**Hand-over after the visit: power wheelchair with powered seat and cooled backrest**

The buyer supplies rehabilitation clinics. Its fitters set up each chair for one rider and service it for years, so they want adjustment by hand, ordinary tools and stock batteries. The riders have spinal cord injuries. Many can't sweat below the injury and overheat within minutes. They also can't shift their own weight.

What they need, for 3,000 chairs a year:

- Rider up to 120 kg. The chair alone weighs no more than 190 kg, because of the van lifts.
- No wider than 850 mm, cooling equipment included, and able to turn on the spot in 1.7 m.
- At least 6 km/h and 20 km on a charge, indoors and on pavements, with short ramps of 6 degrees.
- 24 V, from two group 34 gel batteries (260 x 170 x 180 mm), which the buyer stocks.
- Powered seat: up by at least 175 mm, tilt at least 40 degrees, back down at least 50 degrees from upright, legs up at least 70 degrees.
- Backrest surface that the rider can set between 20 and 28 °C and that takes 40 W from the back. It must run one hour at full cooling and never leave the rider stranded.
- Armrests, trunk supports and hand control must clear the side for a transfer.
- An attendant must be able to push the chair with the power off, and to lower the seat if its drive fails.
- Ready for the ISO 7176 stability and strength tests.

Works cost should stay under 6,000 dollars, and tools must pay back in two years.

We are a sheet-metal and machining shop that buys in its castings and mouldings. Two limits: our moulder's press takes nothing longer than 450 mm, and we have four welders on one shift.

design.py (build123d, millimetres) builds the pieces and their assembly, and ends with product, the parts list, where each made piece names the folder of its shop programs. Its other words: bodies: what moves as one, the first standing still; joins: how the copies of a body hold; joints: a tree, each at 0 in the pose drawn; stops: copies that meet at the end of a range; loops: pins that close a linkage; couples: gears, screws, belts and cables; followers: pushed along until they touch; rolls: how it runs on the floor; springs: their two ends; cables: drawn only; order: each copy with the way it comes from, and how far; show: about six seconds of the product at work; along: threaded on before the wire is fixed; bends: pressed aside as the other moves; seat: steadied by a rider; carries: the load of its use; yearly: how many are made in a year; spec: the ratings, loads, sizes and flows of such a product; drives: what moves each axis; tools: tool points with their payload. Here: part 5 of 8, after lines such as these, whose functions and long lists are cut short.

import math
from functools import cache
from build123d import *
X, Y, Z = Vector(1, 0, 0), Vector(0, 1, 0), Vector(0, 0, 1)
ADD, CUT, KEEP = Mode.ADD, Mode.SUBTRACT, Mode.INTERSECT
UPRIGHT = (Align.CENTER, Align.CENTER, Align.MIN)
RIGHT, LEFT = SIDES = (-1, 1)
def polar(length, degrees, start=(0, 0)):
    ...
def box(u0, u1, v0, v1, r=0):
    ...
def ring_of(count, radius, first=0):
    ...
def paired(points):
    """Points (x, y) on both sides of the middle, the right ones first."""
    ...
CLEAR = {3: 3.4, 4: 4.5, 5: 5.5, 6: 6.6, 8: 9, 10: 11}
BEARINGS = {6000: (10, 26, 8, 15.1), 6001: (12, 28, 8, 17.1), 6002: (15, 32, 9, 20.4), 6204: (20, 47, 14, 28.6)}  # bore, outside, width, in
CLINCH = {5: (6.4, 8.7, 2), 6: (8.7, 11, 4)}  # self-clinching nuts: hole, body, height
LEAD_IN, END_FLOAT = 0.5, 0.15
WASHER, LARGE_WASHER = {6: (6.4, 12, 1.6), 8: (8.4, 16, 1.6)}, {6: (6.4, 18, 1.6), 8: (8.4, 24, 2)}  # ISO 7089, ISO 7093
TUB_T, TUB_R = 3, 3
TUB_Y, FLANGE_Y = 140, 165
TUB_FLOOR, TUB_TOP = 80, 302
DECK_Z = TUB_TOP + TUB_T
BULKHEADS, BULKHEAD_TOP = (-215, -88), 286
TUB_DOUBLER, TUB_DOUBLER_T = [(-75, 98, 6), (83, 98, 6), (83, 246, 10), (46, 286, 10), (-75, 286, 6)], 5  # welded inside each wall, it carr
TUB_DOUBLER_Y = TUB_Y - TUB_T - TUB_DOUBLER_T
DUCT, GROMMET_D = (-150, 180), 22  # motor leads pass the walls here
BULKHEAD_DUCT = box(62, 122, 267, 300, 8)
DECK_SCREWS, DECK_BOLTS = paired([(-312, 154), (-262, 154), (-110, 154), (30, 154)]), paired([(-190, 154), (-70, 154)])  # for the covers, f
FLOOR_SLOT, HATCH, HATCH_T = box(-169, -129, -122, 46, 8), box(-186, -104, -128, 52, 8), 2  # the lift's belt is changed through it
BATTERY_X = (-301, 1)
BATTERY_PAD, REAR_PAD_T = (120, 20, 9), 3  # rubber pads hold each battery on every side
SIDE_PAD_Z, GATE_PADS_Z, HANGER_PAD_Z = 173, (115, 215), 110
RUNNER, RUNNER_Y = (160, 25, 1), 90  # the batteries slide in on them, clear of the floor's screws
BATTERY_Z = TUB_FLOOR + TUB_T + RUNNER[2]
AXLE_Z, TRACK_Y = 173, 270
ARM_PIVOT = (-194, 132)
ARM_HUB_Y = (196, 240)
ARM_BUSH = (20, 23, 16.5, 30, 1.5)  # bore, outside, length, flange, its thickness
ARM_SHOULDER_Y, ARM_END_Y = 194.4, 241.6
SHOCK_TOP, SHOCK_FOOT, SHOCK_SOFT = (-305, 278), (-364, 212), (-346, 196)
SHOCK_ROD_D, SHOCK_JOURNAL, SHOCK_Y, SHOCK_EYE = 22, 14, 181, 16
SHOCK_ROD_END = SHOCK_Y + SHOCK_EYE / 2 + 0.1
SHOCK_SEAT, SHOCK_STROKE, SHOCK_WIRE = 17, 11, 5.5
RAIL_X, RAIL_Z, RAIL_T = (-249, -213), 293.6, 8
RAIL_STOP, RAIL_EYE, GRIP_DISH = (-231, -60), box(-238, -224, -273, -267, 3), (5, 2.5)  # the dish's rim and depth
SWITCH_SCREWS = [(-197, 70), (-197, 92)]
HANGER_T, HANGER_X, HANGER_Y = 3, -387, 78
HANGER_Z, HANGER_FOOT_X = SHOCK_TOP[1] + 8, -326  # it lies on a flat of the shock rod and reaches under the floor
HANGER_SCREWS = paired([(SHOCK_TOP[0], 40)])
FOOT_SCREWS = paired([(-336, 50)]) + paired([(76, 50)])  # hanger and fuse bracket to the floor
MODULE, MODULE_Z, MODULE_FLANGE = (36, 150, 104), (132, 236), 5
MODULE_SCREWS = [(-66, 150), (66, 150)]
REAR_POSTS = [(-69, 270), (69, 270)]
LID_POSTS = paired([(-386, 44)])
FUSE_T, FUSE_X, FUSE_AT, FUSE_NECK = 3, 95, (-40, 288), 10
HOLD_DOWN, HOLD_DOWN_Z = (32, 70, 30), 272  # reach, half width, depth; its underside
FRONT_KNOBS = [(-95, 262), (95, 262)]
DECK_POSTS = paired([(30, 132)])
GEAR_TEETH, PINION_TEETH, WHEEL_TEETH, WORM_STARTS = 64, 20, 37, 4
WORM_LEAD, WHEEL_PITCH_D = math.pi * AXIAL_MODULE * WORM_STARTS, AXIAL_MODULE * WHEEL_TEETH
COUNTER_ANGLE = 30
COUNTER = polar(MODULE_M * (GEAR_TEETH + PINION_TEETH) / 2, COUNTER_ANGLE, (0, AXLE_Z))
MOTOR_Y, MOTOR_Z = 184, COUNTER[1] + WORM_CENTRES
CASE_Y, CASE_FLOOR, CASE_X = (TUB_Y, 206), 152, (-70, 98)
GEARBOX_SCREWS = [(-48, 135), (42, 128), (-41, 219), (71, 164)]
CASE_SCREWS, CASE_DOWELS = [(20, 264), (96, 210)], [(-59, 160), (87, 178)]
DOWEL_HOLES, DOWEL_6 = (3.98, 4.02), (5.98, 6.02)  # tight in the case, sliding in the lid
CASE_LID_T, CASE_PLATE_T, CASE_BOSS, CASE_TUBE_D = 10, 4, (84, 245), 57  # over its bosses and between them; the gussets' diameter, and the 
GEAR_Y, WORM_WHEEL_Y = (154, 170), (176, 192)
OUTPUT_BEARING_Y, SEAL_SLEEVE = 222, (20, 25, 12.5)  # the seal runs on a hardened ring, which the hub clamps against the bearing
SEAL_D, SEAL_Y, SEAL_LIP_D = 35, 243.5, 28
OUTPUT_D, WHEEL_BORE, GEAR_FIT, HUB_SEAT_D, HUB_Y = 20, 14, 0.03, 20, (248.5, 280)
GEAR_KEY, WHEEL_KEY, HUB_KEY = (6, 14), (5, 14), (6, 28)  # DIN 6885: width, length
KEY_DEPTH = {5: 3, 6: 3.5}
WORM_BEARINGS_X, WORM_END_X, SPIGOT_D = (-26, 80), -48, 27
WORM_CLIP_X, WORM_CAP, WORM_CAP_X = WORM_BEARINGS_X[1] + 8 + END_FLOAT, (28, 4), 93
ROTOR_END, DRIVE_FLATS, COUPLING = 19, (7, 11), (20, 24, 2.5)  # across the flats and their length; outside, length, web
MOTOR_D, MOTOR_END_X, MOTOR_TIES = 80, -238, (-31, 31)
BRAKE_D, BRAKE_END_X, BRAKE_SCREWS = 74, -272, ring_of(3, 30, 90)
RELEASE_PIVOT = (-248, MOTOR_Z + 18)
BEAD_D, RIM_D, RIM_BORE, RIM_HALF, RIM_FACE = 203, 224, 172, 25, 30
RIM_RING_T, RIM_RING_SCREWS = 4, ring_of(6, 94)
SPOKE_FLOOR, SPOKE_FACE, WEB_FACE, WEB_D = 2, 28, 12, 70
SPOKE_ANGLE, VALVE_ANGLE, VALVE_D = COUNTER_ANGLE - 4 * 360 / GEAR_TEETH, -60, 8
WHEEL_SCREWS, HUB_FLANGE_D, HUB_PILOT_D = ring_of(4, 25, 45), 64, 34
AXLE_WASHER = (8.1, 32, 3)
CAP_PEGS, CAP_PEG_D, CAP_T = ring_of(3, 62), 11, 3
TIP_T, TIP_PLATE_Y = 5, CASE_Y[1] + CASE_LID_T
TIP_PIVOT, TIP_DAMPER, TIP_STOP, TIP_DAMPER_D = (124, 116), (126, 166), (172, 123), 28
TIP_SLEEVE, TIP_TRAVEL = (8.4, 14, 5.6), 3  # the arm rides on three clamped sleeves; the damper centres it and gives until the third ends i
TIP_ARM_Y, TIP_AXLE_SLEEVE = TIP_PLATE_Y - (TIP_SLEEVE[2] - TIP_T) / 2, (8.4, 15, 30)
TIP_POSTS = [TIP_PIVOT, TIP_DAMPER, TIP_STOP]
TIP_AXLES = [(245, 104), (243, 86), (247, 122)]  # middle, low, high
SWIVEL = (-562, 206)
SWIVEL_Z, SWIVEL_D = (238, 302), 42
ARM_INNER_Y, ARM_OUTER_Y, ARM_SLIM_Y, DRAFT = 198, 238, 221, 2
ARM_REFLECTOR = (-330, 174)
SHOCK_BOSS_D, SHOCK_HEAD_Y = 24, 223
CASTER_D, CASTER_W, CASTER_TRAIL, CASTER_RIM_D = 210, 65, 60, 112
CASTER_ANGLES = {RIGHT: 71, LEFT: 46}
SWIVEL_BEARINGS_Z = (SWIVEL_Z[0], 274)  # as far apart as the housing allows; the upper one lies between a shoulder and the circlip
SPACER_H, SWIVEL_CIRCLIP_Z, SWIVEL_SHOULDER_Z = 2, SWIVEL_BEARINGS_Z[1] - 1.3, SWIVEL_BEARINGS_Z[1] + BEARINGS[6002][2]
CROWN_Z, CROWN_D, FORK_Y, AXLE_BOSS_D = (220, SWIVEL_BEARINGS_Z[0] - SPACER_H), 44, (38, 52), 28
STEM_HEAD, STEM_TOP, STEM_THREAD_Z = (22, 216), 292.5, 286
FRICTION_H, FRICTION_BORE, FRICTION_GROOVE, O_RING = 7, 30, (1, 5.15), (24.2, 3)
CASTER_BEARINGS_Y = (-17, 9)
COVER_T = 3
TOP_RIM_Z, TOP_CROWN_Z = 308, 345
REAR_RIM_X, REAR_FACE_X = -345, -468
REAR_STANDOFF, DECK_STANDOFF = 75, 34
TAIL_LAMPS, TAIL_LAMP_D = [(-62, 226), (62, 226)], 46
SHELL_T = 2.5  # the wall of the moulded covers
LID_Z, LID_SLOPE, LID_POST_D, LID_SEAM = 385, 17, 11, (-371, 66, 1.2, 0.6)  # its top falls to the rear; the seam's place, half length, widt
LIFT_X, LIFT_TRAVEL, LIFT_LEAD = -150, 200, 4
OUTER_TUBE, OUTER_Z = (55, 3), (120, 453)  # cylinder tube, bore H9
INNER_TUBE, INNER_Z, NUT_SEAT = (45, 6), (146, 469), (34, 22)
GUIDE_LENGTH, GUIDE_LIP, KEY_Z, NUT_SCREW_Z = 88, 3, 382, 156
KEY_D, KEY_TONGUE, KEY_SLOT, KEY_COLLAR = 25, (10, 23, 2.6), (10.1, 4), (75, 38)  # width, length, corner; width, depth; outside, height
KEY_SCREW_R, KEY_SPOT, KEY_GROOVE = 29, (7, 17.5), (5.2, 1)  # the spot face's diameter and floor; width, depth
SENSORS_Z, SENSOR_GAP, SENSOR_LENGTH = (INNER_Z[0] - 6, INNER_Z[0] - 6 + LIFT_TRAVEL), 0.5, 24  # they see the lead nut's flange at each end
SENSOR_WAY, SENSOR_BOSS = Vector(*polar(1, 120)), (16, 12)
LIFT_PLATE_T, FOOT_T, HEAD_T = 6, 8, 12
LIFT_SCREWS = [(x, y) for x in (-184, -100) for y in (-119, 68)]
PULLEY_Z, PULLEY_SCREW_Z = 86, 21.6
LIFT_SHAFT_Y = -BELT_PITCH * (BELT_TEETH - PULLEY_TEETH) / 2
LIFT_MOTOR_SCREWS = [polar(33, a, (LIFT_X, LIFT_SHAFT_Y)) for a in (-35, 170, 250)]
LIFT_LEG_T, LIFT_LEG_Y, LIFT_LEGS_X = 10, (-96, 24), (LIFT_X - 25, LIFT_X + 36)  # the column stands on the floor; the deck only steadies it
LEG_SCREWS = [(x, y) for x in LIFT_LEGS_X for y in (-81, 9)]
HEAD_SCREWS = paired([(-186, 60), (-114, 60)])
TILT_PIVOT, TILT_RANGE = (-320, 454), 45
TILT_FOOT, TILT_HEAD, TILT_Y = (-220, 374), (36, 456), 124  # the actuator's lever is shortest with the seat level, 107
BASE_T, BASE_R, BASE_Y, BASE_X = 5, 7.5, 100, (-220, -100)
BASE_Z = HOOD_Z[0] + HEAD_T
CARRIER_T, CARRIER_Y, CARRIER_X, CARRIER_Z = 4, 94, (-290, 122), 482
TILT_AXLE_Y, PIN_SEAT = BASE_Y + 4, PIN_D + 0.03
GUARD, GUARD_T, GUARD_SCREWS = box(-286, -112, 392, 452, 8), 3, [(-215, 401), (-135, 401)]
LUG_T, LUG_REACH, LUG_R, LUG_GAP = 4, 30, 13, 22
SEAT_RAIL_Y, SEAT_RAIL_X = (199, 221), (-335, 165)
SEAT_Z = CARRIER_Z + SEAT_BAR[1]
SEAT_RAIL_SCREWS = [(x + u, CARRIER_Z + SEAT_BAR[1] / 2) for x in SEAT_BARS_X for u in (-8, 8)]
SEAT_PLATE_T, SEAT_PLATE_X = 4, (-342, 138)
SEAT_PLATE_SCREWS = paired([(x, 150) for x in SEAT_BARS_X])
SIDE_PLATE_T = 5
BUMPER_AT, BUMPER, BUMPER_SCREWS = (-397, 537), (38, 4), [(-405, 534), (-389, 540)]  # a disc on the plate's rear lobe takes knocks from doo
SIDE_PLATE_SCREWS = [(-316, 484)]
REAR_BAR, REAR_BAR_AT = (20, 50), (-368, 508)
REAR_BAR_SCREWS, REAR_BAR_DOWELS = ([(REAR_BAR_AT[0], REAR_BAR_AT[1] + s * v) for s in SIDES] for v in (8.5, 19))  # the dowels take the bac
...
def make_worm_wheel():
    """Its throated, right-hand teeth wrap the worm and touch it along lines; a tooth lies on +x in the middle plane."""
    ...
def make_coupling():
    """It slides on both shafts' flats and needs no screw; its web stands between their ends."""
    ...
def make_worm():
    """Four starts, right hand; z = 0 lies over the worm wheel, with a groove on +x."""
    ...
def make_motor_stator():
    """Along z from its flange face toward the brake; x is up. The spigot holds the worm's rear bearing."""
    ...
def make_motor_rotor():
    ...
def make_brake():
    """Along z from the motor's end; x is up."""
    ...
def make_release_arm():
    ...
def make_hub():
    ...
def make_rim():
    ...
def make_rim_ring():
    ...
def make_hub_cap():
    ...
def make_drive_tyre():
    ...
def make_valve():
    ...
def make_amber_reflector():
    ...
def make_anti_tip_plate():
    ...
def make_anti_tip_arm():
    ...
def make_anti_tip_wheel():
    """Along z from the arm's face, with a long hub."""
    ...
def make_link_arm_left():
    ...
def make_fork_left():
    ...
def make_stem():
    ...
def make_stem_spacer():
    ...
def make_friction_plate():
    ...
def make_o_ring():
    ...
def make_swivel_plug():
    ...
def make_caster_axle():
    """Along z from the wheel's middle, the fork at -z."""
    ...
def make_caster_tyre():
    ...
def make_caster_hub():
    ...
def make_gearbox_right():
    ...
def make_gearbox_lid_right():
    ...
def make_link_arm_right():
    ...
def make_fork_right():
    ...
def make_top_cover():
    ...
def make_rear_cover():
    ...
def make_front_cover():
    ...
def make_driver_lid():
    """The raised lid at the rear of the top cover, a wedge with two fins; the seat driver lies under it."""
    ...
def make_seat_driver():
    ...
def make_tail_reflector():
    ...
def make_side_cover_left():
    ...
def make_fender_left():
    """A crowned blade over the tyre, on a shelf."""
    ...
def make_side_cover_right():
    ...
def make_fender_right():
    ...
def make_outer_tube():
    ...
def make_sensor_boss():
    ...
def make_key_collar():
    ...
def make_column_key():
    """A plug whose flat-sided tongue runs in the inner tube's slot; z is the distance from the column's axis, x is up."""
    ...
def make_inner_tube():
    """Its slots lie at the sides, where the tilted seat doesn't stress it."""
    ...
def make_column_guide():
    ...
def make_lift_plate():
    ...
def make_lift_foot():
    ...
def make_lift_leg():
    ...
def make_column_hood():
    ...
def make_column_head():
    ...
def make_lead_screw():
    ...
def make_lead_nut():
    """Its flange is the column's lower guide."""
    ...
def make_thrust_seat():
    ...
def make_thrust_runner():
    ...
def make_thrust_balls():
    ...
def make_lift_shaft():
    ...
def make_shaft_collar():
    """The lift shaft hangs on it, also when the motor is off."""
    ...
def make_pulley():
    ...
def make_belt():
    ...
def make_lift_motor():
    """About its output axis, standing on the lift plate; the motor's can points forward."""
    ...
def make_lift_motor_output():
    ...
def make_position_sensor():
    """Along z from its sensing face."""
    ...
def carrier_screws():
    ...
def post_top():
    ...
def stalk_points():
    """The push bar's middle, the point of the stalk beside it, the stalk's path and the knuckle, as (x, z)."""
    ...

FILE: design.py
@cache
def make_rod_tie():
    """Round the rod, which lies along x through the origin, and the lead on top of it."""
    (wide, t), r, lead, rise = ROD_TIE, STICK_ROD_D / 2, LEAD_CLIP[0] / 2, TIED_LEAD_Z - STICK_ROD_AT[1]
    apex = rise * r / (r - lead)
    with BuildPart() as tie:
        for grow, mode in ((t, ADD), (0, CUT)):
            foot = (apex + r + grow * (1 + apex / r)) * math.tan(math.asin(r / apex))
            slab(front([(foot, -r - grow, r + grow), (0, apex * (1 + grow / r), lead + grow), (-foot, -r - grow, r + grow)], -wide / 2), X, wide, mode)
    return tie.part


@cache
def make_stick_head():
    """It sits on the rod's end, and a lever clamps the bracket under it; its z axis is upright, its foot on z = 0."""
    r, high, rod, (spigot, long) = STICK_HEAD_D / 2, STICK_HEAD_Z[1] - STICK_HEAD_Z[0], STICK_ROD_AT[1] - STICK_HEAD_Z[0], STICK_SPIGOT
    with BuildPart() as head:
        turned([(0, -long), (spigot / 2 - LEAD_IN, -long), (spigot / 2, LEAD_IN - long), (spigot / 2, 0), (r - 2, 0), (r, 2), (r, 7), (r - 5, high, 6), (0, high)])
        holes(STICK_ROD_D + 0.03, [(-r, 0, rod)], X, STICK_HEAD_D)
        holes(8, [(0, 0, -long)], Z, rod + long)
        holes(6, [(STICK_SET_SCREW_R, 0, 0)], Z, rod)
        blind(DOWEL_HOLES[0], [(*STICK_STOP_AT, 0)], Z, STICK_STOP[1] - STICK_STOP[2] + 1)
    return head.part


@cache
def make_stick_bracket():
    (wide, t, eye), y, foot = STICK_BRACKET, -STICK_ROD_AT[0], STICK_HEAD_Z[0] - STICK_BRACKET[1]
    low, high, fore, pivot = foot + t / 2, STICK_Z - t / 2, STICK_SCREWS[1] + 14, (STICK_HEAD_X, y)
    notch = STICK_SWING / 2 + math.degrees(math.asin((STICK_STOP[0] / 2 + 0.05) / STICK_STOP_R))
    with BuildPart() as bracket:
        slab(side(strip([(STICK_HEAD_X, low), (STICK_JOGGLE[0], low), (STICK_JOGGLE[1], high), (fore, high)], t, STICK_BEND_R), y - wide / 2), Y, wide)
        slab(plan(box(STICK_HEAD_X - eye, fore, y - wide / 2, y + wide / 2, 6), foot), Z, STICK_Z - foot, KEEP)
        bosses(eye, [(*pivot, foot)], Z, t)
        slab(plan([pivot, *(polar(2 * wide, 180 + s * notch, pivot) for s in SIDES)], foot), Z, t, CUT)
        bosses(2 * STICK_STOP_R - STICK_STOP[0] - 1, [(*pivot, foot)], Z, t)
        holes(STICK_SPIGOT[0] + 0.1, [(*pivot, foot)], Z, t)
        holes(CLEAR[5], [(x, y, high - t) for x in STICK_SCREWS], Z, 2 * t)
    return bracket.part


@cache
def make_joystick():
    with BuildPart() as seam:  # between its two shells
        slab(side(strip(STICK_SEAM, 1.2, 120), -50), Y, 100)
        slab(plan(both(STICK_SEAM_FLOOR), STICK_Z), Z, 100, CUT)
    with BuildPart() as panel:
        loft([front(box(-w, w, z0, z1, min(14, (z1 - z0) / 2 - 1)), x) for x, w, z0, z1 in STICK_BODY])
        add(seam.part, mode=CUT)
        block(100, 400, -50, 50, 700, STICK_Z + 0.01, CUT)
        block(146, 214, -15, 15, STICK_Z, STICK_Z + 6)
        holes(5, [(x, 0, STICK_Z) for x in STICK_SCREWS], Z, 10)
        turned([(0, 806), (27, 806), (27, 820, 3), (18, 823), (24, 829, 2), (17, 833), (24, 840, 2), (22, 846, 2), (7, 853), (9, 872, 10), (8.5, 888, 6), (0, 888)], place=Pos(178, 0, 0))
        for x, z in ((246, 806), (276, 810), (306, 817)):  # keys
            bosses(17, [(x, v, z) for v in (-14, 14)], Vector(-0.25, 0, 1), 6.5)
        slab(plan(box(213, 231, -21, 21, 3), 804), Z, 7)  # display
        slab(plan(box(120, 140, -31, -13, 4), 761), Z, 25)  # charger socket
        slab(plan(box(108, 132, 3, 19, 8), 772), Z, 12)  # lamp switch on its shelf
        turned([(0, 784), (6, 784), (6, 788), (2.5, 788), (3, 808, 2), (0, 808)], place=Pos(116, 11, 0))
    return panel.part


# ---------------------------------------------------------------- side box
def tray_screws():
    """For both trays: (point on the outside, way into the box)."""
    (x0, x1), (y0, y1), middle = BOX_X, BOX_Y, sum(BOX_X) / 2
    places = []
    for z in (BOX_Z[0] + 11, BOX_Z[1] - 11):
        places += [((x, y0, z), Y) for x in (x0 + 18, middle, x1 - 18)] + [((x, y1 + BOX_BACK_T, z), -Y) for x in (x0 + 18, x1 - 18)]
        places += [((x, y, z), way) for x, way in ((x0, X), (x1, -X)) for y in (y0 + 42, y1 - 30)]
    return places


@cache
def make_box_shell():
    (x0, x1), (y0, y1), h = BOX_X, BOX_Y, BOX_T / 2
    with BuildPart() as shell:
        slab(plan(strip([(x0 + h, y1), (x0 + h, y0 + h), (x1 - h, y0 + h), (x1 - h, y1)], BOX_T, BOX_R), BOX_Z[0]), Z, BOX_Z[1] - BOX_Z[0])
        holes(GROMMET_D, on_x(BOX_DUCTS, x0), X, BOX_T)
        holes(GROMMET_D, on_x([BOX_SWITCH], x1), -X, BOX_T)
        for d, point in ((SOCKET_NECK, BOX_SOCKET), (DIAL_NECK, BOX_DIAL)):
            holes(d + 0.3, on_x([point], x1), -X, BOX_T)
        with Locations([at(p, way) for p, way in tray_screws() if p[1] < y1]):
            Cylinder(2, 2 * BOX_T, mode=CUT)
        holes(2.8, on_x(BOX_TIE_SCREWS, x0), X, BOX_T)
    return shell.part


def board_posts():
    return [(BOARD_AT[0] + u, BOARD_AT[1] + v) for u, v in BOARD_HOLES]


@cache
def make_box_back():
    with BuildPart() as back:
        slab(side(box(*BOX_X, *BOX_Z, 2), BOX_Y[1]), Y, BOX_BACK_T)
        for d, points in ((4, [(p[0], p[2]) for p, _ in tray_screws() if p[1] > BOX_Y[1]]), (CLEAR[8], BOX_STUDS), (3, board_posts())):
            holes(d, on_y(points, BOX_Y[1]), Y, BOX_BACK_T)
    return back.part


def tray(level, way):
    """A pan with four flanges that fits inside the shell; way is 1 for the floor, -1 for the top."""
    x0, x1, y0, y1, h = BOX_X[0] + BOX_T, BOX_X[1] - BOX_T, BOX_Y[0] + BOX_T, BOX_Y[1], BOX_T / 2
    pan, rim, gap = level + way * h, level + way * TRAY_RIM, BOX_T + BOX_R + 1.5
    slab(side(strip([(x0 + h, rim), (x0 + h, pan), (x1 - h, pan), (x1 - h, rim)], BOX_T, BOX_R), y0 + gap), Y, y1 - y0 - 2 * gap)
    slab(front(strip([(y0 + h, rim), (y0 + h, pan), (y1 - h, pan), (y1 - h, rim)], BOX_T, BOX_R), x0 + gap), X, x1 - x0 - 2 * gap)
    with Locations([at(p, w) for p, w in tray_screws()]):
        Cylinder(1.4, 6, align=UPRIGHT, mode=CUT)


@cache
def make_box_floor():
    with BuildPart() as floor:
        tray(BOX_Z[0], 1)
        x, y = COOLER_BATTERY_AT
        for v in (y + s * (COOLER_BATTERY[1] / 2 + 1.5) for s in SIDES):  # slots for the battery's strap
            slab(plan(box(x - STRAP_W / 2 - 2, x + STRAP_W / 2 + 2, v - 1.5, v + 1.5, 1.5), BOX_Z[0]), Z, BOX_T, CUT)
    return floor.part


@cache
def make_box_top():
    with BuildPart() as top:
        tray(BOX_Z[1], -1)
        slab(plan(box(-136, 24, -424, -326, 4), BOX_Z[1]), -Z, BOX_T, CUT)
        holes(2.8, on_z(BOX_LID_SCREWS, BOX_Z[1]), -Z, BOX_T)
    return top.part


@cache
def make_box_lid():
    with BuildPart() as lid:
        slab(plan(BOX_LID, BOX_Z[1]), Z, BOX_LID_T)
        holes(4, on_z(BOX_LID_SCREWS, BOX_Z[1]), Z, BOX_LID_T)
    return lid.part


@cache
def make_box_stud():
    with BuildPart() as stud:
        turned(sleeve(8.5, BOX_STUD_D, 0, -BOX_Y[1] - BOX_BACK_T - SEAT_RAIL_Y[1]))
    return stud.part


@cache
def make_cooler_battery():
    long, wide, high = COOLER_BATTERY
    with BuildPart() as battery:
        slab(plan(box(-long / 2, long / 2, -wide / 2, wide / 2, 5)), Z, high)
        bosses(COOLER_POST[0], [(u, 0, high) for u in COOLER_POSTS], Z, COOLER_POST[1])
        holes(5, [(COOLER_POSTS[1], 0, high + COOLER_POST[1])], -Z, 8)
    return battery.part

@cache
def make_fuse_block():
    """Its tab lies on the plus post, at the origin; two blade fuses stand in its top, under the box's lid."""
    x0, x1, half, high = FUSE_BLOCK
    top = high - COOLER_POST[1]
    with BuildPart() as part:
        slab(plan(box(x0, x1, -half, half, 3), -COOLER_POST[1]), Z, high)
        slab(plan([(x1, -6), (6, -6, 6), (6, 6, 6), (x1, 6)]), Z, FUSE_TAB_T)
        holes(CLEAR[5], [(0, 0, 0)], Z, FUSE_TAB_T)
        for v in FUSE_WAYS:
            block(x0 + 6, x0 + 25, v - 2.5, v + 2.5, top, top + 6)
    return part.part


@cache
def make_charge_diode():
    with BuildPart() as diode:
        Box(*DIODE, align=UPRIGHT)
    return diode.part


@cache
def make_cooler_board():
    with BuildPart() as board:
        slab(plan(box(-BOARD[0] / 2, BOARD[0] / 2, -BOARD[1] / 2, BOARD[1] / 2)), Z, BOARD_T)
        holes(3.2, on_z(BOARD_HOLES, 0), Z, BOARD_T)
    return board.part


@cache
def grommet(wall):
    r = GROMMET_D / 2
    with BuildPart() as part:
        turned([(8.5, -2), (r + 2.5, -2, 1), (r + 2.5, 0), (r, 0), (r, wall), (r + 1, wall), (r + 1, wall + 2, 0.5), (8.5, wall + 2)])
    return part.part


@cache
def make_battery_strap():
    (_, wide, high), t = COOLER_BATTERY, 1.5
    with BuildPart() as strap:
        for u, mode in ((t, ADD), (0, CUT)):
            slab(front(box(-wide / 2 - u, wide / 2 + u, -BOX_T - u, high + u, u), -STRAP_W / 2), X, STRAP_W, mode)
    return strap.part


@cache
def make_charge_socket():
    with BuildPart() as socket:
        turned([(0, -8), (3.15, -8), (3.15, 2), (6.4, 2), (6.9, 1.5), (6.9, 0), (SOCKET_NECK / 2, 0), (SOCKET_NECK / 2, -14), (0, -14)])
        bosses(2.45, [(0, 0, -8)], Z, 9)
        for v in (-4, 4):
            block(-1.1, 1.1, v - 0.2, v + 0.2, -18.5, -14)
    return socket.part


@cache
def make_cooler_dial():
    """A potentiometer; its face lies on z = 0, inside the wall."""
    with BuildPart() as dial:
        turned([(0, -9), (8.5, -9), (8.5, 0), (DIAL_NECK / 2, 0), (DIAL_NECK / 2, 6), (3, 6), (3, 15), (0, 15)])
        block(-14, 0, -7.5, 7.5, -3, -1.5)
    return dial.part


@cache
def make_dial_knob():
    with BuildPart() as part:
        turned([(3, 6.5), (12.5, 6.5), (11.5, 22, 2), (0, 22), (0, 15), (3, 15)])
        holes(2, on_z(ring_of(18, 12.3), 9), Z, 14)
    return part.part


@cache
def make_rocker_switch():
    r = GROMMET_D / 2
    with BuildPart() as switch:
        turned([(0, -5), (8, -4), (8, -2), (r + 1.5, -2), (r + 1.5, 0), (r - 0.1, 0), (r - 0.1, BOX_T), (r + 0.4, BOX_T), (r - 0.5, 7), (r - 0.5, 18), (0, 18)])
        for v in (-4, 4):
            block(-2.4, 2.4, v - 0.4, v + 0.4, 18, 25)
    return switch.part


# ---------------------------------------------------------------- places of the copies; of a pair, the right one comes first
HERE = Location()


def row(points, way, x=None):
    return [at(p, way, x) for p in points]


def outward(points, y, sides=SIDES):
    """Points (x, z) on both sides, their z axes pointing away from the middle."""
    return [at(p, s * Y) for s in sides for p in on_y(points, s * y)]


def inward(points, y, sides=SIDES):
    return [at(p, -s * Y) for s in sides for p in on_y(points, s * y)]


def flat_pair(y, t):
    """A flat piece whose inner face lies at y, on both sides."""
    return [Pos(0, -y - t, 0), Pos(0, y, 0)]


def within(frames, *places):
    return [frame * place for frame in frames for place in places]


def up(z, flipped=False):
    return Location((0, 0, z), (180 * flipped, 0, 0))


def way_of(degrees):
    return Vector(on_y([polar(1, degrees)], 0)[0])


def strut(start, end, y, hand=1):
    """A frame at start whose z axis points to end, with y across the chair."""
    a, b = (Vector(p) for p in on_y([start, end], y))
    return at(a, b - a, Y.cross(b - a) * hand)


def swung(point, pivot, degrees):
    """A point (x, z) turned about a pivot, counter-clockwise as seen from the right."""
    return polar(math.dist(point, pivot), angle_to(pivot, point) + degrees, pivot)


def stroke(fixed, moving, pivot, degrees):
    return math.dist(fixed, swung(moving, pivot, degrees)) - math.dist(fixed, moving)


ARM_TRAVEL = max(a / 100 for a in range(900) if -stroke(SHOCK_TOP, SHOCK_FOOT, ARM_PIVOT, -a / 100) <= SHOCK_STROKE)
TILT_STROKE = stroke(TILT_FOOT, TILT_HEAD, TILT_PIVOT, TILT_RANGE)
BACK_STROKE = stroke(BACK_FOOT, BACK_HEAD, BACK_PIVOT, BACK_RANGE)
LEG_STROKE = stroke(LEG_FOOT, LEG_HEAD, KNEE, KNEE_RANGE)


def leg_extension(degrees):
    """How far the link draws the inner tube out; as the legrest sees it, the horn swings the other way."""
    x, z = swung(LINK_TOP, KNEE, -degrees)
    return LINK_FOOT[1] - z + math.sqrt(LINK_LENGTH**2 - (x - LINK_FOOT[0]) ** 2)


PINION_ANGLE = COUNTER_ANGLE + 180 / PINION_TEETH
TOP_TOOTH = PINION_ANGLE + 360 / WHEEL_TEETH * round((90 - PINION_ANGLE) * WHEEL_TEETH / 360)
WORM_ANGLE = -360 * polar(WHEEL_PITCH_D / 2, TOP_TOOTH)[0] / WORM_LEAD

outputs = [at((0, 0, AXLE_Z), s * Y, way_of(SPOKE_ANGLE)) for s in SIDES]
counters = [at((COUNTER[0], 0, COUNTER[1]), s * Y, way_of(PINION_ANGLE)) for s in SIDES]
worms = [at((COUNTER[0], s * MOTOR_Y, MOTOR_Z), X, -Z) * Rot(0, 0, WORM_ANGLE) for s in SIDES]
motors = [at((CASE_X[0], s * MOTOR_Y, MOTOR_Z), -X, Z) for s in SIDES]
brakes = within(motors, up(CASE_X[0] - MOTOR_END_X))
wheels = within(outputs, up(TRACK_Y))
swivels = [Location((SWIVEL[0], s * SWIVEL[1], 0), (0, 0, CASTER_ANGLES[s])) for s in SIDES]
casters = [frame * at((-CASTER_TRAIL, 0, CASTER_D / 2), s * Y) for s, frame in zip(SIDES, swivels)]
shocks = [strut(SHOCK_FOOT, SHOCK_TOP, s * SHOCK_Y) for s in SIDES]
ties = [strut(TIE_FOOT, TIE_TOP, s * TIE_Y) for s in SIDES]
coolers = [at((PANEL_X - PANEL_T, y, z), -X, Z) for y, z in COOLERS]
lift_axes = [Pos(LIFT_X, 0, 0), Pos(LIFT_X, LIFT_SHAFT_Y, 0)]
pulleys = [frame * Rot(0, 0, turn) for frame, turn in zip(lift_axes, (90, -90))]
shaft_collar = pulleys[1] * up(OUTER_Z[0] + 0.05)
post_tops = [Pos(0, s * sum(POST_Y) / 2) * post_top().location for s in SIDES]
tilt_actuator = strut(TILT_HEAD, TILT_FOOT, TILT_Y)
back_actuator = strut(BACK_FOOT, BACK_HEAD, BACK_ACTUATOR_Y)
leg_actuator = strut(LEG_FOOT, LEG_HEAD, 0, -1)
leg_link = strut(LINK_FOOT, LINK_TOP, 0)
link_eyes = within([leg_link], up(0, True), up(LINK_LENGTH))
knuckle = Vector(on_y([stalk_points()[3]], 0)[0])
headrest = at(knuckle + way_of(-HEAD_LEAN) * HEAD_REACH, way_of(90 - HEAD_LEAN), -Y)
pad_rods = [Location((PAD_AXIS[0], s * PAD_AXIS[1], 0), (0, 0, PAD_SWING * (s == LEFT))) for s in SIDES]
pad_pins = within(pad_rods, at((0, 0, PAD_PIN_Z), Vector(*polar(1, PAD_SWING / 2))) * up(-PAD_PIN[1] / 2))
pad_latches = [at((PAD_AXIS[0], s * LATCH_PIVOT[0], LATCH_PIVOT[1]), Z, s * X) for s in SIDES]
latch_springs = outward([(PAD_AXIS[0], LATCH_SPRING_AT[1])], LATCH_SPRING_AT[0])
pad_knuckles = row(on_z(paired([PAD_KNUCKLE_AT]), PAD_ARM_Z[1]), Z)
stick_head = Pos(STICK_HEAD_X, -STICK_ROD_AT[0], STICK_HEAD_Z[0])
board_place = at((BOARD_AT[0], BOX_Y[1] - 8, BOARD_AT[1]), -Y, X)
plus_post = Pos(COOLER_BATTERY_AT[0] + COOLER_POSTS[1], COOLER_BATTERY_AT[1], BOX_Z[0] + BOX_T + COOLER_BATTERY[2] + COOLER_POST[1])
diode_place = at(on_y([DIODE_AT], BOX_Y[1])[0], -Y, X)
dial_place = at((BOX_X[1] - BOX_T, *BOX_DIAL), X, Z)
doubler_pads = [at((BATTERY_X[1], s * TUB_DOUBLER_Y, SIDE_PAD_Z), -s * Y, X) for s in SIDES]
battery_pads = [at((BATTERY_X[0], s * (TUB_Y - TUB_T), SIDE_PAD_Z), -s * Y, X) for s in SIDES]
battery_pads += [*(at((FUSE_X - FUSE_T, 0, z), -X, Y) for z in GATE_PADS_Z), at((FUSE_X - FUSE_T - HOLD_DOWN[0] + 12, 0, HOLD_DOWN_Z), -Z, Y)]


def along_worm(x):
    return within(worms, up(x - COUNTER[0]))


def keyed(frames, d, key, z):
    return within(frames, Pos(d / 2 - KEY_DEPTH[key[0]], 0, z))


def lugs(pin, y, way):
    return [at(Vector(pin[0], y + s * (LUG_GAP + LUG_T) / 2, pin[1]) - way * LUG_REACH, way, Y.cross(way)) for s in SIDES]


CLEVISES = ((LEG_FOOT, 0, -Z), (LEG_HEAD, 0, -X), (BACK_FOOT, BACK_ACTUATOR_Y, -X), (BACK_HEAD, BACK_ACTUATOR_Y, -X))
CLEVIS_HALF = LUG_GAP / 2 + LUG_T
fitting_sleeves = row(on_x(FITTING_SCREWS, CROSS_AT[0] - CROSS_TUBE[0] / 2 + CROSS_TUBE[2]), X)
FAN_Z = PELTIER[1] + SINK_BASE + FIN_H + SHROUD_T
SIDE_PLATE_Y = SEAT_RAIL_Y[1] + SIDE_PLATE_T
loom_clips = row([(REAR_BAR_AT[0], y, REAR_BAR_AT[1] + REAR_BAR[1] / 2) for y in LOOM_CLIPS_Y], Z, -X)
lead_clips = row([(x, -y, z) for (x, z), y in zip(LEAD_CLIP_SCREWS, (SIDE_PLATE_Y, POST_Y[1] + SIDE_PLATE_T))], -Y, X)
sensors = row([Vector(LIFT_X, 0, z) + SENSOR_WAY * (OUTER_TUBE[0] / 2 - OUTER_TUBE[1] - 0.15 + SENSOR_GAP) for z in SENSORS_Z], SENSOR_WAY, Z)

# Bearings: number and place, by the piece that they carry
bearings = {
    "Output inner": (6001, within(outputs, up(CASE_FLOOR - 8))),
    "Output outer": (6204, within(outputs, up(OUTPUT_BEARING_Y))),
    "Pinion": (6000, within(counters, up(CASE_FLOOR - 8), up(CASE_Y[1]))),
    "Worm": (6000, within(worms, *(up(x - COUNTER[0]) for x in WORM_BEARINGS_X))),
    "Swivel": (6002, within(swivels, *(up(z) for z in SWIVEL_BEARINGS_Z))),
    "Caster": (6001, within(casters, *(up(z) for z in CASTER_BEARINGS_Y))),
}

# Self-clinching nuts: thread, the sheet that carries them, and places
clinch_nuts = {
    "Deck nut": (6, "Chassis tub", row(on_z(DECK_BOLTS, TUB_TOP - TUB_T), -Z)),
    "Cover nut": (5, "Chassis tub", row(on_z(DECK_SCREWS, TUB_TOP - TUB_T), -Z)),
    "Lift nut": (6, "Deck", row(on_z(LIFT_SCREWS, TUB_TOP), -Z)),
    "Post nut": (5, "Deck", row(on_z(DECK_POSTS, TUB_TOP), -Z) + row(on_z([RAIL_STOP], DECK_Z), Z)),
    "Hanger nut": (5, "Module hanger", row(on_x(MODULE_SCREWS + REAR_POSTS, HANGER_X), X)),
    "Knob nut": (5, "Fuse bracket", row(on_x(FRONT_KNOBS, FUSE_X - FUSE_T), -X)),
}

# Screws and nuts: standard, thread, length and places; those without a lock nut are set with medium thread lock
fasteners = {
    "Deck bolt": ("ISO7380", 6, 12, row(on_z(DECK_BOLTS, DECK_Z), Z)),
    "Deck screw": ("ISO7380", 5, 12, row(on_z(DECK_SCREWS, DECK_Z + SHELL_T), Z)),
    "Rail stop screw": ("ISO7380", 5, 12, row(on_z([RAIL_STOP], DECK_Z + CLINCH[5][2]), Z)),
    "Grip screw": ("TAPPING", 4.2, 19, row(on_z(rail_grip_screws(), RAIL_Z + RAIL_T), Z)),
    "Switch screw": ("ISO4762", 3, 18, row(on_z(SWITCH_SCREWS, DECK_Z), Z)),
    "Switch nut": ("ISO10511", 3, 0, row(on_z(SWITCH_SCREWS, TUB_TOP - 10), -Z)),
    "Hanger screw": ("ISO7380", 5, 12, row(on_z(HANGER_SCREWS, HANGER_Z + HANGER_T), Z)),
    "Floor screw": ("ISO7380", 5, 6, row(on_z(FOOT_SCREWS, TUB_FLOOR - HANGER_T), -Z)),
    "Module screw": ("ISO4762", 5, 10, row(on_x(MODULE_SCREWS, HANGER_X - HANGER_T - MODULE_FLANGE), -X)),
    "Rear cover screw": ("ISO7380", 5, 12, row(on_x(REAR_POSTS, REAR_FACE_X), -X)),
    "Lid screw": ("ISO7380", 5, 50, row(on_z(LID_POSTS, LID_Z), Z)),
    "Lid nut": ("ISO10511", 5, 0, row(on_z(LID_POSTS, TOP_CROWN_Z - COVER_T), -Z)),
    "Gearbox screw": ("ISO4762", 6, 90, outward(GEARBOX_SCREWS, TIP_PLATE_Y + TIP_T + WASHER[6][2])),
    "Gearbox lid screw": ("ISO4762", 5, 16, outward(CASE_SCREWS, CASE_Y[1] + CASE_PLATE_T)),
    "Motor screw": ("tie bolt", 5, 170, within(brakes, *(Pos(u, 0, -8) for u in MOTOR_TIES))),
    "Brake screw": ("ISO4762", 4, 35, within(brakes, *(Pos(u, v, MOTOR_END_X - BRAKE_END_X - 6) for u, v in BRAKE_SCREWS))),
    "Hub screw": ("ISO4762", 8, 20, within(outputs, up(HUB_Y[1] + AXLE_WASHER[2]))),
    "Wheel screw": ("ISO4762", 6, 20, within(wheels, *(Pos(u, v, WEB_FACE) for u, v in WHEEL_SCREWS))),
    "Rim screw": ("ISO7380", 6, 20, within(wheels, *(Pos(u, v) * up(-RIM_HALF - RIM_RING_T, True) for u, v in RIM_RING_SCREWS))),
    "Anti-tip screw": ("ISO7380", 8, 25, outward(TIP_POSTS, TIP_PLATE_Y + TIP_T)),
    "Anti-tip nut": ("ISO10511", 8, 0, inward(TIP_POSTS, TIP_PLATE_Y - TIP_SLEEVE[2] - LARGE_WASHER[8][2])),
    "Anti-tip axle nut": ("ISO10511", 8, 0, inward(TIP_AXLES[:1], TIP_ARM_Y - TIP_T)),
    "Anti-tip axle": ("ISO7380", 8, 50, outward(TIP_AXLES[:1], TIP_ARM_Y + TIP_AXLE_SLEEVE[2] + LARGE_WASHER[8][2])),
    "Arm screw": ("ISO7380", 8, 20, outward([ARM_PIVOT], ARM_END_Y + AXLE_WASHER[2])),
    "Shock top screw": ("ISO7380", 6, 12, outward([SHOCK_TOP], SHOCK_ROD_END + LARGE_WASHER[6][2])),
    "Shock foot screw": ("ISO7379", 8, 50, outward([SHOCK_FOOT], SHOCK_HEAD_Y)),
    "Shock nut": ("ISO10511", 8, 0, inward([SHOCK_FOOT], SHOCK_Y - SHOCK_EYE / 2)),
    "Stem nut": ("ISO4035", 14, 0, within(swivels, up(SWIVEL_SHOULDER_Z + SPACER_H))),
    "Friction screw": ("ISO10642", 8, 20, within(swivels, up(STEM_TOP + FRICTION_H))),
    "Caster screw": ("ISO7380", 6, 12, within(casters, up(CASTER_BEARINGS_Y[1] + 9.6))),
    "Lift screw": ("ISO7380", 6, 16, row(on_z(LIFT_SCREWS, DECK_Z + LIFT_PLATE_T), Z)),
    "Hatch screw": ("ISO7380", 5, 16, row(on_z(LEG_SCREWS, TUB_FLOOR - HATCH_T), -Z)),
    "Lift motor screw": ("ISO4762", 5, 25, row(on_z(LIFT_MOTOR_SCREWS, DECK_Z + LIFT_PLATE_T + 20), Z)),
    "Key screw": ("ISO4026", 5, 6, row(on_z(paired([(LIFT_X + KEY_D / 2 - 0.015 - KEY_GROOVE[1] + 6, KEY_SCREW_R)]), KEY_Z), X)),
    "Lead nut screw": ("ISO4026", 5, 8, [at((LIFT_X + INNER_TUBE[0] / 2 - 0.075, 0, NUT_SCREW_Z), X)]),
    "Pulley screw": ("ISO4026", 4, 6, within(pulleys, at((11, 0, PULLEY_Z + PULLEY_SCREW_Z), X))),
    "Collar screw": ("ISO4026", 6, 6, [shaft_collar * at((12, 0, 6), X)]),
    "Column screw": ("ISO7380", 8, 16, row(on_z(HEAD_SCREWS, BASE_Z + BASE_T), Z)),
    "Tilt screw": ("ISO7380", 6, 12, outward([TILT_PIVOT], TILT_AXLE_Y + 1.6)),
    "Guard screw": ("ISO7380", 5, 10, outward(GUARD_SCREWS, BASE_Y + GUARD_T + 1.2)),
    "Anchor screw": ("ISO7380", 8, 16, outward([TILT_FOOT, TILT_HEAD], TILT_Y + 10.1 + LARGE_WASHER[8][2], [LEFT])),
    "Carrier screw": ("ISO7380", 8, 16, row(on_z(carrier_screws(), CARRIER_Z - CARRIER_T), -Z)),
    "Rail screw": ("ISO7380", 6, 35, outward(SEAT_RAIL_SCREWS[2:], SEAT_RAIL_Y[1])),
    "Rear rail screw": ("ISO7380", 6, 40, outward(SEAT_RAIL_SCREWS[:2], SIDE_PLATE_Y)),
    "Side plate screw": ("ISO7380", 8, 20, outward(SIDE_PLATE_SCREWS + REAR_BAR_SCREWS, SIDE_PLATE_Y)),
    "Bumper screw": ("ISO7380", 5, 8, outward(BUMPER_SCREWS, SIDE_PLATE_Y + BUMPER[1])),
    "Seat plate screw": ("ISO7380", 5, 12, row(on_z(SEAT_PLATE_SCREWS, SEAT_Z + SEAT_PLATE_T), Z)),
    "Belt screw": ("ISO7380", 6, 16, row(on_z(paired([(BELT_X, BELT_SCREW_Y)]), SEAT_Z + PELVIC_BELT[1]), Z)),
    "Clevis pin": ("ISO7379", 8, 30, [at((x, y - CLEVIS_HALF, z), -Y) for (x, z), y, _ in CLEVISES]),
    "Clevis nut": ("ISO10511", 8, 0, [at((x, y + CLEVIS_HALF, z), Y) for (x, z), y, _ in CLEVISES]),
    "Knee pivot": ("ISO7379", 8, 10, outward([KNEE], KNEE_BAR[1] / 2 + 10)),
    "Glide screw": ("ISO7380", 3, 4, outward([GLIDE_SCREW], LEG_TUBE[0] / 2)),
    "Footplate screw": ("ISO7380", 6, 16, row(on_z(FOOTPLATE_SCREWS, FOOTPLATE_Z + FOOTPLATE_T), Z)),
    "Link top screw": ("ISO7380", 8, 35, outward([LINK_TOP], LINK_SLEEVE[2] / 2 + HORN_T, [RIGHT])),
    "Link foot screw": ("ISO7380", 8, 55, outward([LINK_FOOT], SLIDE_TUBE[0] / 2 + CHEEK_T, [RIGHT])),
    "Link nut": ("ISO10511", 8, 0, outward([LINK_TOP], LINK_SLEEVE[2] / 2 + HORN_T, [LEFT]) + outward([LINK_FOOT], SLIDE_TUBE[0] / 2 + CHEEK_T, [LEFT])),
    "Link lock nut": ("ISO4032", 8, 0, within(link_eyes, up(-EYE_REACH))),
    "Back pivot": ("ISO7379", 8, 16, outward([BACK_PIVOT], POST_Y[1] + 16)),
    "Hinge screw": ("ISO7380", 8, 25, outward(HINGE_SCREWS, POST_Y[1] + SIDE_PLATE_T)),
    "Groove screw": ("ISO7380", 4, 12, outward(GROOVE_SCREWS, POST_Y[1])),
    "Panel screw": ("ISO7380", 6, 20, inward(PANEL_SCREWS, CROSS_Y)),
    "Cross screw": ("ISO7380", 8, 30, inward(CROSS_SCREWS, CROSS_Y - CROSS_T)),
    "Fitting screw": ("ISO4762", 5, 30, row(on_x(FITTING_SCREWS, CROSS_AT[0] - CROSS_TUBE[0] / 2 - FITTING_FLANGE), -X)),
    "Fitting nut": ("ISO10511", 5, 0, within(fitting_sleeves, up(FITTING_SLEEVE))),
    "Fan screw": ("ISO4762", 4, 100, within(coolers, *(Pos(u, v, FAN_Z + FAN_T + GUARD_WIRE) for u, v in FAN_SCREWS))),
    "Corner screw": ("ISO7380", 8, 70, within(post_tops, up(CORNER_SLEEVE[2] + 1.6))),
    "Block screw": ("ISO4762", 8, 40, outward(PAD_BLOCK_SCREWS, PAD_BLOCK_Y[1] - PAD_SCREW_SINK)),
    "Knuckle screw": ("ISO4762", 8, 30, within(pad_knuckles, up(KNUCKLE_WASHER[2]))),
    "Pad screw": ("ISO7380", 5, 12, outward(PAD_SCREWS, PAD_Y[1] + PAD_SHELL_T + PAD_STRAP_T)),
    "Elbow pivot": ("ISO7380", 8, 80, outward([ELBOW], ELBOW_END_Y + LARGE_WASHER[8][2])),
    "Tie foot screw": ("ISO7380", 8, 45, outward([TIE_FOOT], TIE_FOOT_Y[2] + WASHER[8][2])),
    "Tie top screw": ("ISO7380", 8, 30, inward([TIE_TOP], TIE_TOP_Y[2] - WASHER[8][2])),
    "Tie lock nut": ("ISO4032", 8, 0, within(ties, up(TIE_SLEEVE[1]))),

    "Clamp screw": ("ISO7380", 8, 20, inward(STICK_CLAMP_SCREWS, REST_Y[0], [RIGHT])),
    "Rod screw": ("ISO4026", 8, 12, row([(x, -STICK_ROD_AT[0], STICK_FLAT_Z - 12) for x, _ in STICK_CLAMP_SCREWS], -Z)),
    "Stick screw": ("ISO4026", 6, 10, row([(STICK_HEAD_X + STICK_SET_SCREW_R, -STICK_ROD_AT[0], STICK_FLAT_Z - 10)], -Z)),
    "Joystick screw": ("ISO7380", 5, 14, row([(x, -STICK_ROD_AT[0], STICK_Z - STICK_BRACKET[1]) for x in STICK_SCREWS], -Z)),
    "Box screw": ("TAPPING", 3.5, 9.5, [at(p, -way) for p, way in tray_screws()]),
    "Box lid screw": ("TAPPING", 3.5, 9.5, row(on_z(BOX_LID_SCREWS, BOX_Z[1] + BOX_LID_T), Z)),
    "Box mount screw": ("ISO4762", 8, 100, row(on_y(BOX_STUDS, BOX_Y[1]), -Y)),
    "Board screw": ("ISO4762", 3, 12, within([board_place], *(Pos(u, v, BOARD_T) for u, v in BOARD_HOLES))),
    "Post screw": ("ISO7380", 5, 8, [plus_post * up(FUSE_TAB_T)]),
    "Box tie screw": ("TAPPING", 3.5, 9.5, row(on_x(BOX_TIE_SCREWS, BOX_X[0]), -X)),
    "Lead clip screw": ("ISO7380", LEAD_CLIP[3], 6, within(lead_clips, up(2 * CLIP_T))),
    "Loom clip screw": ("ISO7380", LOOM_CLIP[3], 10, within(loom_clips, up(2 * CLIP_T))),
}


def screwed(name):
    kind, d, length, places = fasteners[name]
    makers = {"ISO4762": cap_screw, "tie bolt": cap_screw, "ISO7380": button_screw, "ISO10642": countersunk_screw, "ISO4026": set_screw, "TAPPING": tapping_screw}
    if kind == "ISO7379":
        return copies(shoulder_screw(length), within(places, up(-length)))
    return copies(makers[kind](d, length) if kind in makers else nut(d, kind == "ISO10511"), places)


def clinched(name):
    d, _, places = clinch_nuts[name]
    return copies(clinch_nut(d), places)


def races(name, inner):
    return copies(bearing_ring(bearings[name][0], inner), bearings[name][1])


def copies(part, places):
    return [place * part for place in places]


if __name__ == "__main__":
    assembly = Compound(children=[
        HERE * make_chassis_tub(),  # Chassis tub-1
        *copies(make_tub_doubler(), flat_pair(TUB_DOUBLER_Y, TUB_DOUBLER_T)),  # Tub doubler
        *copies(make_bulkhead(), [Pos(x, 0, 0) for x in BULKHEADS]),  # Bulkhead
        HERE * make_deck(),  # Deck-1
        *copies(make_arm_axle(), [at(on_y([ARM_PIVOT], 0)[0], Y)]),  # Arm axle
        *copies(make_shock_rod(), [at(on_y([SHOCK_TOP], 0)[0], Y, Z)]),  # Shock rod
        HERE * make_belt_hatch(),  # Belt hatch-1
        *copies(make_edge_trim(), [Pos(x, s * (BULKHEAD_DUCT[0][0] + BULKHEAD_DUCT[1][0]) / 2, 0) for s in SIDES for x in BULKHEADS]),  # Edge trim
        *copies(grommet(TUB_T), inward([DUCT], TUB_Y)),  # Duct grommet
        HERE * make_release_rail(),  # Release rail-1
        HERE * make_rail_grip(),  # Rail grip-1
        HERE * make_release_switch(),  # Release switch-1
        HERE * make_switch_lever(),  # Switch lever-1
        *copies(make_battery(), [Location((x, 0, BATTERY_Z), (0, 0, turn)) for x, turn in zip(BATTERY_X, (180, 0))]),  # Battery
        HERE * make_module_hanger(),  # Module hanger-1
        HERE * make_power_module(),  # Power module-1
        HERE * make_fuse_bracket(),  # Fuse bracket-1
        HERE * make_hold_down(),  # Hold-down-1
        *copies(battery_pad(BATTERY_PAD[2]), battery_pads),  # Battery pad
        *copies(battery_pad(BATTERY_PAD[2] - TUB_DOUBLER_T), doubler_pads),  # Doubler pad
        *copies(battery_pad(REAR_PAD_T), [at((HANGER_X, 0, HANGER_PAD_Z), X, Y)]),  # Hanger pad
        *copies(make_battery_runner(), [Pos(x, s * RUNNER_Y, TUB_FLOOR + TUB_T) for x in BATTERY_X for s in SIDES]),  # Battery runner
        HERE * make_main_fuse(),  # Main fuse-1
        *copies(panel_nut(FUSE_NECK, 14, 3), row(on_x([FUSE_AT], FUSE_X), X)),  # Fuse nut
        *copies(standoff(REAR_STANDOFF), row(on_x(REAR_POSTS, HANGER_X - HANGER_T), -X)),  # Rear standoff
        *copies(standoff(DECK_STANDOFF), row(on_z(DECK_POSTS, DECK_Z + FUSE_T), Z)),  # Deck standoff
        HERE * make_gearbox_right(),  # Gearbox right-1
        HERE * make_gearbox_left(),  # Gearbox left-1
        HERE * make_gearbox_lid_right(),  # Gearbox lid right-1
        HERE * make_gearbox_lid_left(),  # Gearbox lid left-1
        *copies(dowel(4, 16), outward(CASE_DOWELS, CASE_Y[1] - 7.5)),  # Gearbox dowel
        *copies(ring(*WASHER[6]), outward(GEARBOX_SCREWS, TIP_PLATE_Y + TIP_T)),  # Gearbox washer
        *copies(make_output_shaft(), outputs),  # Output shaft
        *copies(make_output_gear(), outputs),  # Output gear
        *copies(parallel_key(*GEAR_KEY), keyed(outputs, OUTPUT_D, GEAR_KEY, sum(GEAR_Y) / 2)),  # Gear key
        *copies(make_pinion_shaft(), counters),  # Pinion shaft
        *copies(make_worm_wheel(), counters),  # Worm wheel
        *copies(parallel_key(*WHEEL_KEY), keyed(counters, WHEEL_BORE, WHEEL_KEY, MOTOR_Y)),  # Worm wheel key
        *copies(make_worm(), worms),  # Worm
        *copies(bore_circlip(26, 27.2), along_worm(WORM_CLIP_X + 0.05)),  # Worm circlip
        *copies(ring(0, *WORM_CAP), along_worm(WORM_CAP_X)),  # Worm cap
        *copies(shaft_seal(), within(outputs, up(SEAL_Y, True))),  # Shaft seal
        *copies(ring(*SEAL_SLEEVE), within(outputs, up(HUB_Y[0] - SEAL_SLEEVE[2]))),  # Seal sleeve
        *copies(make_coupling(), along_worm((WORM_END_X + CASE_X[0] + ROTOR_END) / 2)),  # Coupling
        *copies(make_motor_stator(), motors),  # Drive motor
        *copies(make_motor_rotor(), within(motors, Rot(0, 0, -WORM_ANGLE))),  # Drive rotor
        *copies(make_brake(), brakes),  # Brake
        *copies(make_release_arm(), [Pos(RELEASE_PIVOT[0], s * MOTOR_Y, RELEASE_PIVOT[1]) for s in SIDES]),  # Release arm
        *copies(make_hub(), wheels),  # Hub
        *copies(parallel_key(*HUB_KEY), keyed(outputs, HUB_SEAT_D, HUB_KEY, sum(HUB_Y) / 2)),  # Hub key
        *copies(ring(*AXLE_WASHER), within(outputs, up(HUB_Y[1]))),  # Hub washer
        *copies(make_rim(), wheels),  # Rim
        *copies(make_rim_ring(), within(wheels, up(-RIM_HALF - RIM_RING_T))),  # Rim ring
        *copies(make_drive_tyre(), wheels),  # Drive tyre
        *copies(make_valve(), within(wheels, at((*polar(BEAD_D / 2 - 1, VALVE_ANGLE), WEB_FACE), Vector(*polar(-1, VALVE_ANGLE))))),  # Valve
        *copies(make_hub_cap(), wheels),  # Hub cap
        *copies(make_amber_reflector(), within(wheels, Location((0, 0, SPOKE_FACE + CAP_T), (0, 0, 240))) + [at((ARM_REFLECTOR[0], s * ARM_OUTER_Y, ARM_REFLECTOR[1]), s * Y, way_of(120)) for s in SIDES]),  # Amber reflector
        *copies(make_anti_tip_plate(), flat_pair(TIP_PLATE_Y, TIP_T)),  # Anti-tip plate
        *copies(make_anti_tip_arm(), flat_pair(TIP_ARM_Y - TIP_T, TIP_T)),  # Anti-tip arm
        *copies(ring(TIP_SLEEVE[1], TIP_DAMPER_D, TIP_T), inward([TIP_DAMPER], TIP_ARM_Y)),  # Anti-tip damper
        *copies(ring(*TIP_SLEEVE), inward(TIP_POSTS, TIP_PLATE_Y)),  # Anti-tip sleeve
        *copies(ring(*LARGE_WASHER[8]), inward(TIP_POSTS, TIP_PLATE_Y - TIP_SLEEVE[2])),  # Damper washer
        *copies(make_anti_tip_wheel(), outward(TIP_AXLES[:1], TIP_ARM_Y)),  # Anti-tip wheel
        *copies(ring(*TIP_AXLE_SLEEVE), outward(TIP_AXLES[:1], TIP_ARM_Y)),  # Axle sleeve
        *copies(ring(*LARGE_WASHER[8]), outward(TIP_AXLES[:1], TIP_ARM_Y + TIP_AXLE_SLEEVE[2])),  # Axle washer
        HERE * make_link_arm_right(),  # Link arm right-1
        HERE * make_link_arm_left(),  # Link arm left-1
        *copies(flanged_bush(*ARM_BUSH), [at((ARM_PIVOT[0], s * y, ARM_PIVOT[1]), s * way * Y) for s in SIDES for y, way in zip(ARM_HUB_Y, SIDES)]),  # Arm bush
        *copies(ring(*AXLE_WASHER), outward([ARM_PIVOT], ARM_END_Y)),  # Arm washer
        *copies(make_shock_body(), shocks),  # Shock body
        *copies(make_shock_plunger(), shocks),  # Shock plunger
        *copies(make_shock_spring(), within(shocks, up(SHOCK_SEAT))),  # Shock spring
        *copies(ring(*LARGE_WASHER[6]), outward([SHOCK_TOP], SHOCK_ROD_END)),  # Shock washer
        *copies(make_fork_right(), swivels[:1]),  # Fork right
        *copies(make_fork_left(), swivels[1:]),  # Fork left
        *copies(make_stem(), swivels),  # Stem
        *copies(make_stem_spacer(), within(swivels, up(SWIVEL_BEARINGS_Z[0] + BEARINGS[6002][2]))),  # Stem spacer
        *copies(ring(15, 20, SPACER_H), within(swivels, up(CROWN_Z[1]), up(SWIVEL_SHOULDER_Z))),  # Stem washer
        *copies(bore_circlip(32, 33.7), within(swivels, up(SWIVEL_CIRCLIP_Z + 0.1))),  # Swivel circlip
        *copies(make_friction_plate(), within(swivels, up(STEM_TOP))),  # Friction plate
        *copies(make_o_ring(), within(swivels, up(STEM_TOP + sum(FRICTION_GROOVE) / 2))),  # Friction ring
        *copies(make_swivel_plug(), within(swivels, up(SWIVEL_Z[1]))),  # Swivel plug
        *copies(make_caster_axle(), casters),  # Caster axle
        *copies(make_caster_hub(), casters),  # Caster hub
        *copies(make_caster_tyre(), casters),  # Caster tyre
        *copies(ring(12.1, 16, 18), within(casters, up(CASTER_BEARINGS_Y[0] + 8))),  # Caster spacer
        *copies(ring(6.4, 16, 1.6), within(casters, up(CASTER_BEARINGS_Y[1] + 8))),  # Caster washer
        HERE * make_top_cover(),  # Top cover-1
        HERE * make_rear_cover(),  # Rear cover-1
        HERE * make_front_cover(),  # Front cover-1
        HERE * make_driver_lid(),  # Driver lid-1
        HERE * make_seat_driver(),  # Seat driver-1
        HERE * make_side_cover_right(),  # Side cover right-1
        HERE * make_side_cover_left(),  # Side cover left-1
        HERE * make_fender_right(),  # Fender right-1
        HERE * make_fender_left(),  # Fender left-1
        *copies(make_tail_reflector(), row(on_x(TAIL_LAMPS, REAR_FACE_X), -X)),  # Tail reflector
        *copies(knob(12), row(on_z(DECK_POSTS, TOP_CROWN_Z), Z)),  # Cover knob
        *copies(knob(8), row(on_x(FRONT_KNOBS, FUSE_X + COVER_T), X)),  # Front knob
        *copies(make_outer_tube(), lift_axes[:1]),  # Outer tube
        *copies(make_inner_tube(), lift_axes[:1]),  # Inner tube
        *copies(make_column_guide(), lift_axes[:1]),  # Column guide
        HERE * make_lift_plate(),  # Lift plate-1
        HERE * make_lift_foot(),  # Lift foot-1
        *copies(make_lift_leg(), [Pos(x, 0, 0) for x in LIFT_LEGS_X]),  # Lift leg
        *copies(make_key_collar(), lift_axes[:1]),  # Key collar
        *copies(make_column_key(), [at((LIFT_X, 0, KEY_Z), s * Y, Z) for s in SIDES]),  # Column key
        *copies(make_column_hood(), lift_axes[:1]),  # Column hood
        HERE * make_column_head(),  # Column head-1
        *copies(make_lead_screw(), pulleys[:1]),  # Lead screw
        *copies(make_lead_nut(), lift_axes[:1]),  # Lead nut
        *copies(make_thrust_seat(), [lift_axes[0] * up(OUTER_Z[0])]),  # Thrust seat
        *copies(make_thrust_balls(), [lift_axes[0] * up(OUTER_Z[0])]),  # Thrust balls
        *copies(make_thrust_runner(), [lift_axes[0] * up(OUTER_Z[0])]),  # Thrust runner
        *copies(flanged_bush(12, 14, 9, 20, 1), within(lift_axes, up(OUTER_Z[0] - FOOT_T, True))),  # Foot bush
        *copies(make_lift_shaft(), pulleys[1:]),  # Lift shaft
        *copies(make_shaft_collar(), [shaft_collar]),  # Shaft collar
        *copies(make_pulley(), within(pulleys, up(PULLEY_Z))),  # Pulley
        *copies(make_belt(), [lift_axes[0] * up(PULLEY_Z)]),  # Belt
        *copies(make_lift_motor(), [lift_axes[1] * up(DECK_Z + LIFT_PLATE_T)]),  # Lift motor
        *copies(make_lift_motor_output(), [pulleys[1] * up(DECK_Z + LIFT_PLATE_T)]),  # Lift motor output
        *copies(make_sensor_boss(), sensors),  # Sensor boss
        *copies(make_position_sensor(), sensors),  # Position sensor
        *copies(panel_nut(8, 13, 4), within(sensors, up(SENSOR_BOSS[1]))),  # Sensor nut
